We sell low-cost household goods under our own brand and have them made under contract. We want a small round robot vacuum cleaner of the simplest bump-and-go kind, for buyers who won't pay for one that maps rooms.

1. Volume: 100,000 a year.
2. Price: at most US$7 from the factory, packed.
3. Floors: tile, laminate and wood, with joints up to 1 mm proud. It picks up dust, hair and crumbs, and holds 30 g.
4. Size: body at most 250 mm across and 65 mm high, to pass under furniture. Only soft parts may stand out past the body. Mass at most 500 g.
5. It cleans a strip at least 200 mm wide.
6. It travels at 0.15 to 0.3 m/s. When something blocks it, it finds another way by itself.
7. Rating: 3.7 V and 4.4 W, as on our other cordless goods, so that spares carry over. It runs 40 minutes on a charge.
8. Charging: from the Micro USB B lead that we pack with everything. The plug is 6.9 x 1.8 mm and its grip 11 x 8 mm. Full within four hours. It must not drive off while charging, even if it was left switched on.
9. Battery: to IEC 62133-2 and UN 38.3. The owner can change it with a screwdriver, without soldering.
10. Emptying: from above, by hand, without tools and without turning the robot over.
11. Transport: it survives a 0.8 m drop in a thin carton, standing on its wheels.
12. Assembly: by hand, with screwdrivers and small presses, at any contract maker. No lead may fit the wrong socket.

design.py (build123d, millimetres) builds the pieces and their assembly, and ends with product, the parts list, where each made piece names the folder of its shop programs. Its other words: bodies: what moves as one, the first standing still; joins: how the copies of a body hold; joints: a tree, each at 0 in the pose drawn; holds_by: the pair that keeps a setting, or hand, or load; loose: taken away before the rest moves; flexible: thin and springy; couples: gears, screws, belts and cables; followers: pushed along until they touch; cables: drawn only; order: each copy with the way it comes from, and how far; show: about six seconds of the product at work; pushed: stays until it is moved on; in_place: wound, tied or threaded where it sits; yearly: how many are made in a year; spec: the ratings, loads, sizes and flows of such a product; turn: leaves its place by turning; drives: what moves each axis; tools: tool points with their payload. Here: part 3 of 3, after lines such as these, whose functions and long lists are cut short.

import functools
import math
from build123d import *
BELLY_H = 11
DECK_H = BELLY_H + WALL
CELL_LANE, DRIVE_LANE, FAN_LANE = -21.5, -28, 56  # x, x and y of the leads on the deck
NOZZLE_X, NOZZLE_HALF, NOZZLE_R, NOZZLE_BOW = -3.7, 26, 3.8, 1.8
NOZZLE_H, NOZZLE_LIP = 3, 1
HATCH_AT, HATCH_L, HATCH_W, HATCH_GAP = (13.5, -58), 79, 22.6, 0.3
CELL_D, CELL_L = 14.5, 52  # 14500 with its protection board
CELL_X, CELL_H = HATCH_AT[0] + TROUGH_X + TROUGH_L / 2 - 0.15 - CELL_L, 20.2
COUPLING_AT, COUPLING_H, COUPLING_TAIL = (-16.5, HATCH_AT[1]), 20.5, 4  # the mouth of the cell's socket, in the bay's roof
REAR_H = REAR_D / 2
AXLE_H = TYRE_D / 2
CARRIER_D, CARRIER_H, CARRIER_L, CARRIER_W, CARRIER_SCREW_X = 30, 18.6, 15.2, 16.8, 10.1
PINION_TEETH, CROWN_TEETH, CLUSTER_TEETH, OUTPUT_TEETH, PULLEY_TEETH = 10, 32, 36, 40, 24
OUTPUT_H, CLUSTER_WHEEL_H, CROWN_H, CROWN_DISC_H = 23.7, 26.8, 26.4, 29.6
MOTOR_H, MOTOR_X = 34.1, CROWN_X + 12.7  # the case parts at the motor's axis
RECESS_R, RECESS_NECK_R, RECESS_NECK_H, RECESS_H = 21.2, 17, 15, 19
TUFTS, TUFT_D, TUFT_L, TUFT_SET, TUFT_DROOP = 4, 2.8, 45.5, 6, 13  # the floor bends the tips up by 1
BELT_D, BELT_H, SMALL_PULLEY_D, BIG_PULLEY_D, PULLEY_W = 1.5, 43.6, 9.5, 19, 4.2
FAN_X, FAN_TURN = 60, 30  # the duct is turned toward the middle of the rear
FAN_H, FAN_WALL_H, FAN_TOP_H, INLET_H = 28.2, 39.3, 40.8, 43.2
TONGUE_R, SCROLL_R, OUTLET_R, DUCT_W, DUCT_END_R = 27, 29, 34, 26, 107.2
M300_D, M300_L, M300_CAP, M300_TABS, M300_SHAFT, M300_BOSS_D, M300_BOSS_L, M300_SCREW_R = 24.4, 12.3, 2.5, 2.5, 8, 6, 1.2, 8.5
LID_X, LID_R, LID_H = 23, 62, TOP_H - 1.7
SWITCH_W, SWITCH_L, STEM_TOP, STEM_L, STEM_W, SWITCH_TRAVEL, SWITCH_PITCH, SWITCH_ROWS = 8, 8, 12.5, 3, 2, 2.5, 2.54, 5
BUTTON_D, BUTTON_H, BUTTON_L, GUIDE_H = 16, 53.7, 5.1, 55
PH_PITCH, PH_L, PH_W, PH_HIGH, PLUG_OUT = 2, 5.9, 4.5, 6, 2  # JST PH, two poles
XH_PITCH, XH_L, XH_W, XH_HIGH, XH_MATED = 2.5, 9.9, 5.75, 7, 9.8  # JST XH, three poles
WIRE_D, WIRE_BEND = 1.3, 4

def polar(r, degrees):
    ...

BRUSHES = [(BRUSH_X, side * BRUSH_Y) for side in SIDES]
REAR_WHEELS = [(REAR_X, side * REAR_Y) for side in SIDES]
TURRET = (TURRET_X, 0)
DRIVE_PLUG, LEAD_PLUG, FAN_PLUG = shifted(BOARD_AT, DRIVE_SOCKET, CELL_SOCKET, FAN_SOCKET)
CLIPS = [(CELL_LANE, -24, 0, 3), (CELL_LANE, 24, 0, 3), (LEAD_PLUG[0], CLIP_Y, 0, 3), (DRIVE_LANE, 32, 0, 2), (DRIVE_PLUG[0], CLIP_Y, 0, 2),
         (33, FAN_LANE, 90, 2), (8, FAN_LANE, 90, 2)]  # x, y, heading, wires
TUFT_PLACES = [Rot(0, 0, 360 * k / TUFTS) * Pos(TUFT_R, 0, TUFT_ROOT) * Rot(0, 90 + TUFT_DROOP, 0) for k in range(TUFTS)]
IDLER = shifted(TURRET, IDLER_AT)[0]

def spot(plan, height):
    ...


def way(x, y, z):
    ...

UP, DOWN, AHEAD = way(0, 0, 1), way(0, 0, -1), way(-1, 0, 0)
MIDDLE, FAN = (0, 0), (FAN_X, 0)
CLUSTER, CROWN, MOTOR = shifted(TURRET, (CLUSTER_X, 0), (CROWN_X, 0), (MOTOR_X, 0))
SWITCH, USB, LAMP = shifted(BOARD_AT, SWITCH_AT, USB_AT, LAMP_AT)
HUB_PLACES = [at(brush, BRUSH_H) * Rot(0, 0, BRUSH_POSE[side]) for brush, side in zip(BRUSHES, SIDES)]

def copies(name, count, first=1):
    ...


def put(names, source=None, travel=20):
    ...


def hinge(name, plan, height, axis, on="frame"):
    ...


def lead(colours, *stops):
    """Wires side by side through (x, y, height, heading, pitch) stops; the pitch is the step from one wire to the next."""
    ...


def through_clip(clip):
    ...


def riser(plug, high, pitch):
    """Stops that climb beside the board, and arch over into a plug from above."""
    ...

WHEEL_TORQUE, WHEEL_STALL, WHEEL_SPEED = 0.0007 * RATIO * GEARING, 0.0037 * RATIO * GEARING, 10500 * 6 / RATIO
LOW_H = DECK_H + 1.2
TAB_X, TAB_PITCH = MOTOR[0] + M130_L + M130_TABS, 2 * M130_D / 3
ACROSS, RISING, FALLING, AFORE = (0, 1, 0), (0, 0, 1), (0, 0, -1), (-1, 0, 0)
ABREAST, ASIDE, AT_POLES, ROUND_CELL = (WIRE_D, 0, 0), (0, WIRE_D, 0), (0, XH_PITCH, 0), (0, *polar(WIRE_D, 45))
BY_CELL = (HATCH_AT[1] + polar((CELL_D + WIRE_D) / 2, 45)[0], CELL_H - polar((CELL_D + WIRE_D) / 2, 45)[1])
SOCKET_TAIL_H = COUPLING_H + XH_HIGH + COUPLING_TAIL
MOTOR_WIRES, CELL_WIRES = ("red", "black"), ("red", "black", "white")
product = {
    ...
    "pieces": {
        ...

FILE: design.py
        "Cell socket": {"bought": "JST XH socket B3B-XH-A, 3 poles, 3 A", "material": "pa66", "finish": "white plastic", "grams": 0.35},
        "Lead socket": {"bought": "wire-to-wire socket for JST XH, 3 poles, 3 A", "material": "pa66", "finish": "white plastic", "grams": 0.55},
        **{name: {"bought": "JST XH plug XHP-3, 3 poles, 3 A", "material": "pa66", "finish": "white plastic", "grams": 0.3} for name in ("Lead plug", "Cell plug")},
        "Shell screw": {"bought": "TAPPING 2.6x22"}, "Gearbox screw": {"bought": "TAPPING 2.6x10"}, "Fan screw": {"bought": "TAPPING 2.6x22"},
        "Field screw": {"bought": "TAPPING 2.2x20"}, "Hatch screw": {"bought": "TAPPING 2.2x8"},
        "Cover screw": {"bought": "TAPPING 2.2x8"}, "Board screw": {"bought": "TAPPING 2.6x22"},
        "Turret screw": {"bought": "TAPPING 2x8"},
        "Motor screw": {"bought": "ISO7045 M2x3"},  # set with thread lock
    },
    "bodies": {
        "frame": ["Base-1"],
        "cap": ["Turret cap-1"],
        "button": ["Button-1", "Switch stem-1"],
        "swivel": ["Wheel carrier-1", "Carrier cover-1", *copies("Turret screw", 2)],
        "drive wheels": ["Drive axle-1", "Bevel gear-2", *copies("Drive wheel", 2), *copies("Tyre", 2)],
        "turret shaft": ["Turret shaft-1", "Bevel gear-1", "Output gear-1", "Drive pulley gear-1"],
        "cluster gear": ["Cluster gear-1"],
        "crown gear": ["Crown gear-1"],
        "drive rotor": ["Drive motor shaft-1", "Motor pinion-1"],
        "idler": ["Idler pulley gear-1"],
        "left brush": ["Brush hub-1", "Brush driver-1", "Brush shaft-1", "Brush pulley-1", *copies("Bristle tuft", TUFTS)],
        "right brush": ["Brush hub-2", "Brush driver-2", "Brush shaft-2", "Brush pulley-2", *copies("Bristle tuft", TUFTS, TUFTS + 1)],
        "left rear wheel": ["Rear wheel-1"],
        "right rear wheel": ["Rear wheel-2"],
        "fan": ["Fan motor shaft-1", "Impeller-1"],
    },
    "joins": [
        *[[f"Rear pin-{k}", "Base-1", "snap"] for k in (1, 2)],
        ["Idler pin-1", "Gearbox cover-1", "press"],
        ["Motor pinion-1", "Drive motor shaft-1", "press"],
        ["Impeller-1", "Fan motor shaft-1", "press"],
        *[[gear, "Turret shaft-1", "press"] for gear in ("Bevel gear-1", "Output gear-1", "Drive pulley gear-1")],
        *[[wheel, "Drive axle-1", "press"] for wheel in ("Bevel gear-2", *copies("Drive wheel", 2))],
        *[[f"Tyre-{k}", f"Drive wheel-{k}", "press"] for k in (1, 2)],  # stretched on by 5 per cent
        *[[f"{piece}-{k}", f"Brush shaft-{k}", "press"] for piece in ("Brush driver", "Brush pulley") for k in (1, 2)],
        *[[f"Brush hub-{k}", f"Brush driver-{k}", "snap"] for k in (1, 2)],  # the square drives, and the beads of two arms hold
        *[[f"Bristle tuft-{k + 1}", f"Brush hub-{k // TUFTS + 1}", "press"] for k in range(2 * TUFTS)],  # rammed in with a wire anchor
        ["Foam ring-1", "Fan cover-1", "glue"], ["Cell pad-1", "Base-1", "glue"],  # self-adhesive
        ["Filter-1", "Filter frame-1", "press"],
        ["Bin lid-1", "Dust bin-1", "snap"],
        ["Top lid-1", "Top shell-1", "snap"],
        ["Button-1", "Switch stem-1", "press"],
        ["Lead socket-1", "Base-1", "snap"],
        *[[part, "Board-1", "solder"] for part in ("Switch-1", "USB socket-1", "Charge lamp-1", "Cell socket-1", "Drive socket-1", "Socket-1")],
        # The plugs hold by their friction locks and are drawn by hand
        ["Plug-1", "Socket-1", "press"],
        ["Drive plug-1", "Drive socket-1", "press"],
        ["Lead plug-1", "Cell socket-1", "press"],
        ["Cell plug-1", "Lead socket-1", "press"],
    ],
    "joints": [
        {"name": "cap", "type": "slide", "on": "frame", "moves": "cap", "at": spot(TURRET, BELLY_H), "axis": DOWN, "range": [0, 60], "loose": True},
        {"name": "button", "type": "slide", "on": "frame", "moves": "button", "at": spot(SWITCH, BUTTON_H), "axis": DOWN, "range": [0, SWITCH_TRAVEL], "holds_by": ["Switch stem-1", "Switch-1"]},
        hinge("swivel", TURRET, CARRIER_H, DOWN),
        hinge("drive wheels", TURRET, AXLE_H, way(0, -1, 0), on="swivel"),
        hinge("turret shaft", TURRET, OUTPUT_H, DOWN),
        hinge("cluster gear", CLUSTER, CLUSTER_WHEEL_H, DOWN),
        hinge("crown gear", CROWN, CROWN_DISC_H, DOWN),
        hinge("drive rotor", MOTOR, MOTOR_H, AHEAD),
        hinge("idler", IDLER, BELT_H, DOWN),
        hinge("left brush", BRUSHES[0], RECESS_H, DOWN),
        hinge("right brush", BRUSHES[1], RECESS_H, DOWN),
        hinge("left rear wheel", REAR_WHEELS[0], REAR_H, way(0, -1, 0)),
        hinge("right rear wheel", REAR_WHEELS[1], REAR_H, way(0, -1, 0)),
        hinge("fan", FAN, FAN_H, UP),
    ],
    # The turret is a differential: the wheels turn by the shaft's angle less the swivel's, and the grip of the floor decides
    # which of the two moves. Here the swivel is free and the shaft's bevel teeth push the axle's on
    "followers": [{"joint": "drive wheels", "between": ["Bevel gear-2", "Bevel gear-1"], "pushed": True}],
    "couples": [
        {"follows": "cluster gear", "drive": "turret shaft", "ratio": -OUTPUT_TEETH / PINION_TEETH, "between": ["Cluster gear-1", "Output gear-1"]},
        {"follows": "crown gear", "drive": "cluster gear", "ratio": -CLUSTER_TEETH / PINION_TEETH, "between": ["Crown gear-1", "Cluster gear-1"]},
        {"follows": "drive rotor", "drive": "crown gear", "ratio": CROWN_TEETH / PINION_TEETH, "between": ["Motor pinion-1", "Crown gear-1"]},
        {"follows": "idler", "drive": "turret shaft", "ratio": -1, "between": ["Idler pulley gear-1", "Drive pulley gear-1"]},
        {"follows": "left brush", "drive": "turret shaft", "between": ["Brush pulley-1", "Drive pulley gear-1"], "belt": "Long belt-1"},
        {"follows": "right brush", "drive": "idler", "between": ["Brush pulley-2", "Idler pulley gear-1"], "belt": "Short belt-1"},
    ],
    # One motor serves the wheels, the swivel (when the wheels are blocked) and both brushes.
    "drives": [
        {"joint": "turret shaft", "by": ["Drive motor-1", "Drive motor shaft-1"], "rated": WHEEL_TORQUE, "peak": WHEEL_STALL, "speed": WHEEL_SPEED},
        {"joint": "fan", "by": ["Fan motor-1", "Fan motor shaft-1"], "rated": 0.001, "peak": 0.005, "speed": 9000 * 6},
    ],
    "tools": [{"on": "Dust bin-1", "at": spot((NOZZLE_X, 0), NOZZLE_H), "payload_kg": 0.03}],

    # Supply: one lithium-ion cell, 3.7 V, 1000 mAh, 1.2 A in use and 3 A for a moment at the start. It plugs into a socket
    # under the hatch, whose lead (plus, minus, thermistor) runs to the board's three-pole socket and a resettable
    # fuse of 1.5 A; its own protection board cuts it off when it is empty.
    # Charging: 5 V from Micro USB through a linear charger, 400 mA to 4.2 V, while the thermistor reads 0 to 45 C;
    # the lamp burns while it charges. Its power-good pin holds both motors off, however the button stands.
    # Drive motor, 0.5 A, on the two-pole XH socket, behind a resettable fuse of its own that holds 0.6 A and trips at 1.2 A:
    # blocked, the motor takes 1.4 to 1.8 A and is cut off within seconds. Fan motor, 0.7 A, on the smaller PH socket, so that
    # the two leads can't be swapped. One logic-level MOSFET with a flyback diode switches both. The latching button works
    # its gate, and is the stop: it cuts both motors.
    "cables": [
        *lead(CELL_WIRES, (CELL_X + CELL_L - 2, *BY_CELL, AFORE, ROUND_CELL), (CELL_X + 1, *BY_CELL, AFORE, ROUND_CELL),
              (COUPLING_AT[0] + WIRE_BEND, HATCH_AT[1], LOW_H, AFORE, AT_POLES), (*COUPLING_AT, COUPLING_H + XH_HIGH - XH_MATED, RISING, AT_POLES)),
        *lead(CELL_WIRES, (*COUPLING_AT, SOCKET_TAIL_H, RISING, AT_POLES), (COUPLING_AT[0] - 1, HATCH_AT[1] + 9, SOCKET_TAIL_H + 8, ACROSS, (1, 0, -1.2)),
              (CELL_LANE, -39, 27, FALLING, ABREAST), *through_clip(CLIPS[0]), *through_clip(CLIPS[1]), *through_clip(CLIPS[2]), *riser(LEAD_PLUG, XH_MATED, XH_PITCH)),
        *lead(MOTOR_WIRES, (TAB_X, 0, MOTOR_H, (0.3, 0.3, -1), (0, -TAB_PITCH, 0)), (TAB_X + 0.5, 10, LOW_H + 5, (-0.2, 1, -0.5), (WIRE_D, -TAB_PITCH / 2, 0)),
              *through_clip(CLIPS[3]), *through_clip(CLIPS[4]), *riser(DRIVE_PLUG, XH_MATED, XH_PITCH)),
        *lead(MOTOR_WIRES, (*FAN, FAN_H - M300_L - M300_TABS + 0.6, (-0.3, 1, 0), (*polar(2 * M300_D / 3, FAN_TURN), 0)), (54, 40, LOW_H, ACROSS, ABREAST),
              *through_clip(CLIPS[5]), *through_clip(CLIPS[6]), *riser(FAN_PLUG, PH_HIGH + PLUG_OUT, PH_PITCH)),
    ],
    "order": [
        put("Base-1"),
        {"group": "gearbox", "steps": [
            put("Gearbox case-1"),
            {"group": "spindle", "steps": [put("Turret shaft-1"), put("Bevel gear-1", DOWN, 8), put("Wheel carrier-1", UP, 42)]},
            # The output gear is pressed on in the open case, with the shaft's foot on an anvil
            put("@spindle", DOWN, 30), put("Output gear-1", UP, 25), put(copies("Gear pin", 2), UP), put("Cluster gear-1", UP), put("Crown gear-1", UP),
            {"group": "motor", "steps": [put(["Drive motor-1", "Drive motor shaft-1"]), put("Motor pinion-1", AHEAD, 12)]},
            put("@motor", UP), put("Gearbox cover-1", UP), put(copies("Cover screw", 4), UP),
            put("Drive pulley gear-1", UP, 10), put("Idler pulley gear-1", UP, 10), put("Idler pin-1", UP),
            {"group": "axle", "steps": [
                put("Drive axle-1"), put("Bevel gear-2", way(0, -1, 0), 14),
                put("Drive wheel-1", way(0, -1, 0), 8), put("Drive wheel-2", way(0, 1, 0), 8), put("Tyre-1", way(0, -1, 0), 8), put("Tyre-2", way(0, 1, 0), 8)]},
            put("@axle", DOWN), put("Carrier cover-1", DOWN), put(copies("Turret screw", 2), DOWN)]},
        put("@gearbox", UP, 45), put(copies("Gearbox screw", 3), UP, 30),
        *[step for k in (1, 2) for step in (
            {"group": f"brush spindle {k}", "steps": [put(f"Brush shaft-{k}"), put(f"Brush driver-{k}", DOWN)]}, put(f"@brush spindle {k}", DOWN, 45))],
        put(copies("Brush pulley", 2), UP, 12),
        # The belts are endless and are stretched over their pulleys by 7 to 8 per cent
        {"put": ["Long belt-1"], "in_place": "opened"}, {"put": ["Short belt-1"], "in_place": "opened"},
        {"group": "blower", "steps": [put("Fan housing-1"), put(["Fan motor-1", "Fan motor shaft-1"], DOWN), put(copies("Motor screw", 2), UP), put("Impeller-1", UP)]},
        put("@blower", UP, 35), put("Fan cover-1", UP), put(copies("Fan screw", 4), UP, 28), put("Foam ring-1", UP),
        *[step for k in (1, 2) for step in (
            {"group": f"rear axle {k}", "steps": [put(f"Rear wheel-{k}"), put(f"Rear pin-{k}", way(0, 1, 0))]}, put(f"@rear axle {k}", DOWN, 25))],
        {"group": "controls", "steps": [
            put("Board-1"), put(["Switch-1", "Switch stem-1"], UP), put(["USB socket-1", "Charge lamp-1", "Cell socket-1", "Drive socket-1", "Socket-1"], UP), put("Button-1", UP)]},
        put("@controls", UP), put(copies("Board screw", 2), UP), put("Lead socket-1", UP), put(["Lead plug-1", "Drive plug-1", "Plug-1"], UP),
        put("Top shell-1", UP, 50), put([*copies("Shell screw", 6), "Field screw-1"], DOWN, 32),
        put("Cell pad-1", DOWN), put("Cell plug-1", DOWN), put("Cell-1", DOWN, 30),
        {**put("Battery hatch-1"), "turn": {"at": spot((HATCH_AT[0] - HATCH_L / 2, HATCH_AT[1]), DECK_H), "axis": way(0, 1, 0), "angle": 12},
         "path": [way(2.6, 0, -0.5), way(0, 0, -20)]},
        put("Hatch screw-1", DOWN),
        {"group": "bin", "steps": [
            put("Dust bin-1"), {"group": "filter", "steps": [put("Filter frame-1"), put("Filter-1", DOWN, 8)]}, put("@filter", UP), put("Bin lid-1", UP)]},
        put("@bin", UP, 60),
        {**put("Top lid-1"), "turn": {"at": spot((LID_X + LID_R, 0), LID_H), "axis": way(0, 1, 0), "angle": 16}, "path": [way(-2.3, 0, 0.7), way(0, 0, 20)]},
        *[step for k, hub_place in enumerate(HUB_PLACES) for step in (
            {"group": f"brush {k + 1}", "steps": [
                put(f"Brush hub-{k + 1}"),
                *[put(f"Bristle tuft-{k * TUFTS + n + 1}", list(Plane(hub_place * seat).z_dir), 12) for n, seat in enumerate(TUFT_PLACES)]]},
            put(f"@brush {k + 1}", DOWN))],
        put("Turret cap-1", DOWN),
    ],
    "show": [
        {"move": {"cap": 60}, "seconds": 0.8},
        {"move": {"button": 1.5}, "seconds": 0.3},
        {"move": {"turret shaft": 720, "fan": 7200, "left rear wheel": 480, "right rear wheel": 480}, "seconds": 2, "steady": True},
        {"move": {"turret shaft": 930, "swivel": 210, "fan": 10800}, "seconds": 1, "steady": True},
        {"move": {"turret shaft": 1650, "fan": 18000, "left rear wheel": 60, "right rear wheel": 60}, "seconds": 2, "steady": True},
    ],
    "spec": {"grams": 395, "volts": 3.7, "watts": 4.4, "run_hours": 0.66,
             "flows": [{"of": "air", "bar": 0.003, "bore": 5, "in": spot((NOZZLE_X - 1, 0), NOZZLE_H + 2), "out": spot((DUCT_END_R - 2, 0), (FAN_H + FAN_TOP_H) / 2)}]},
}
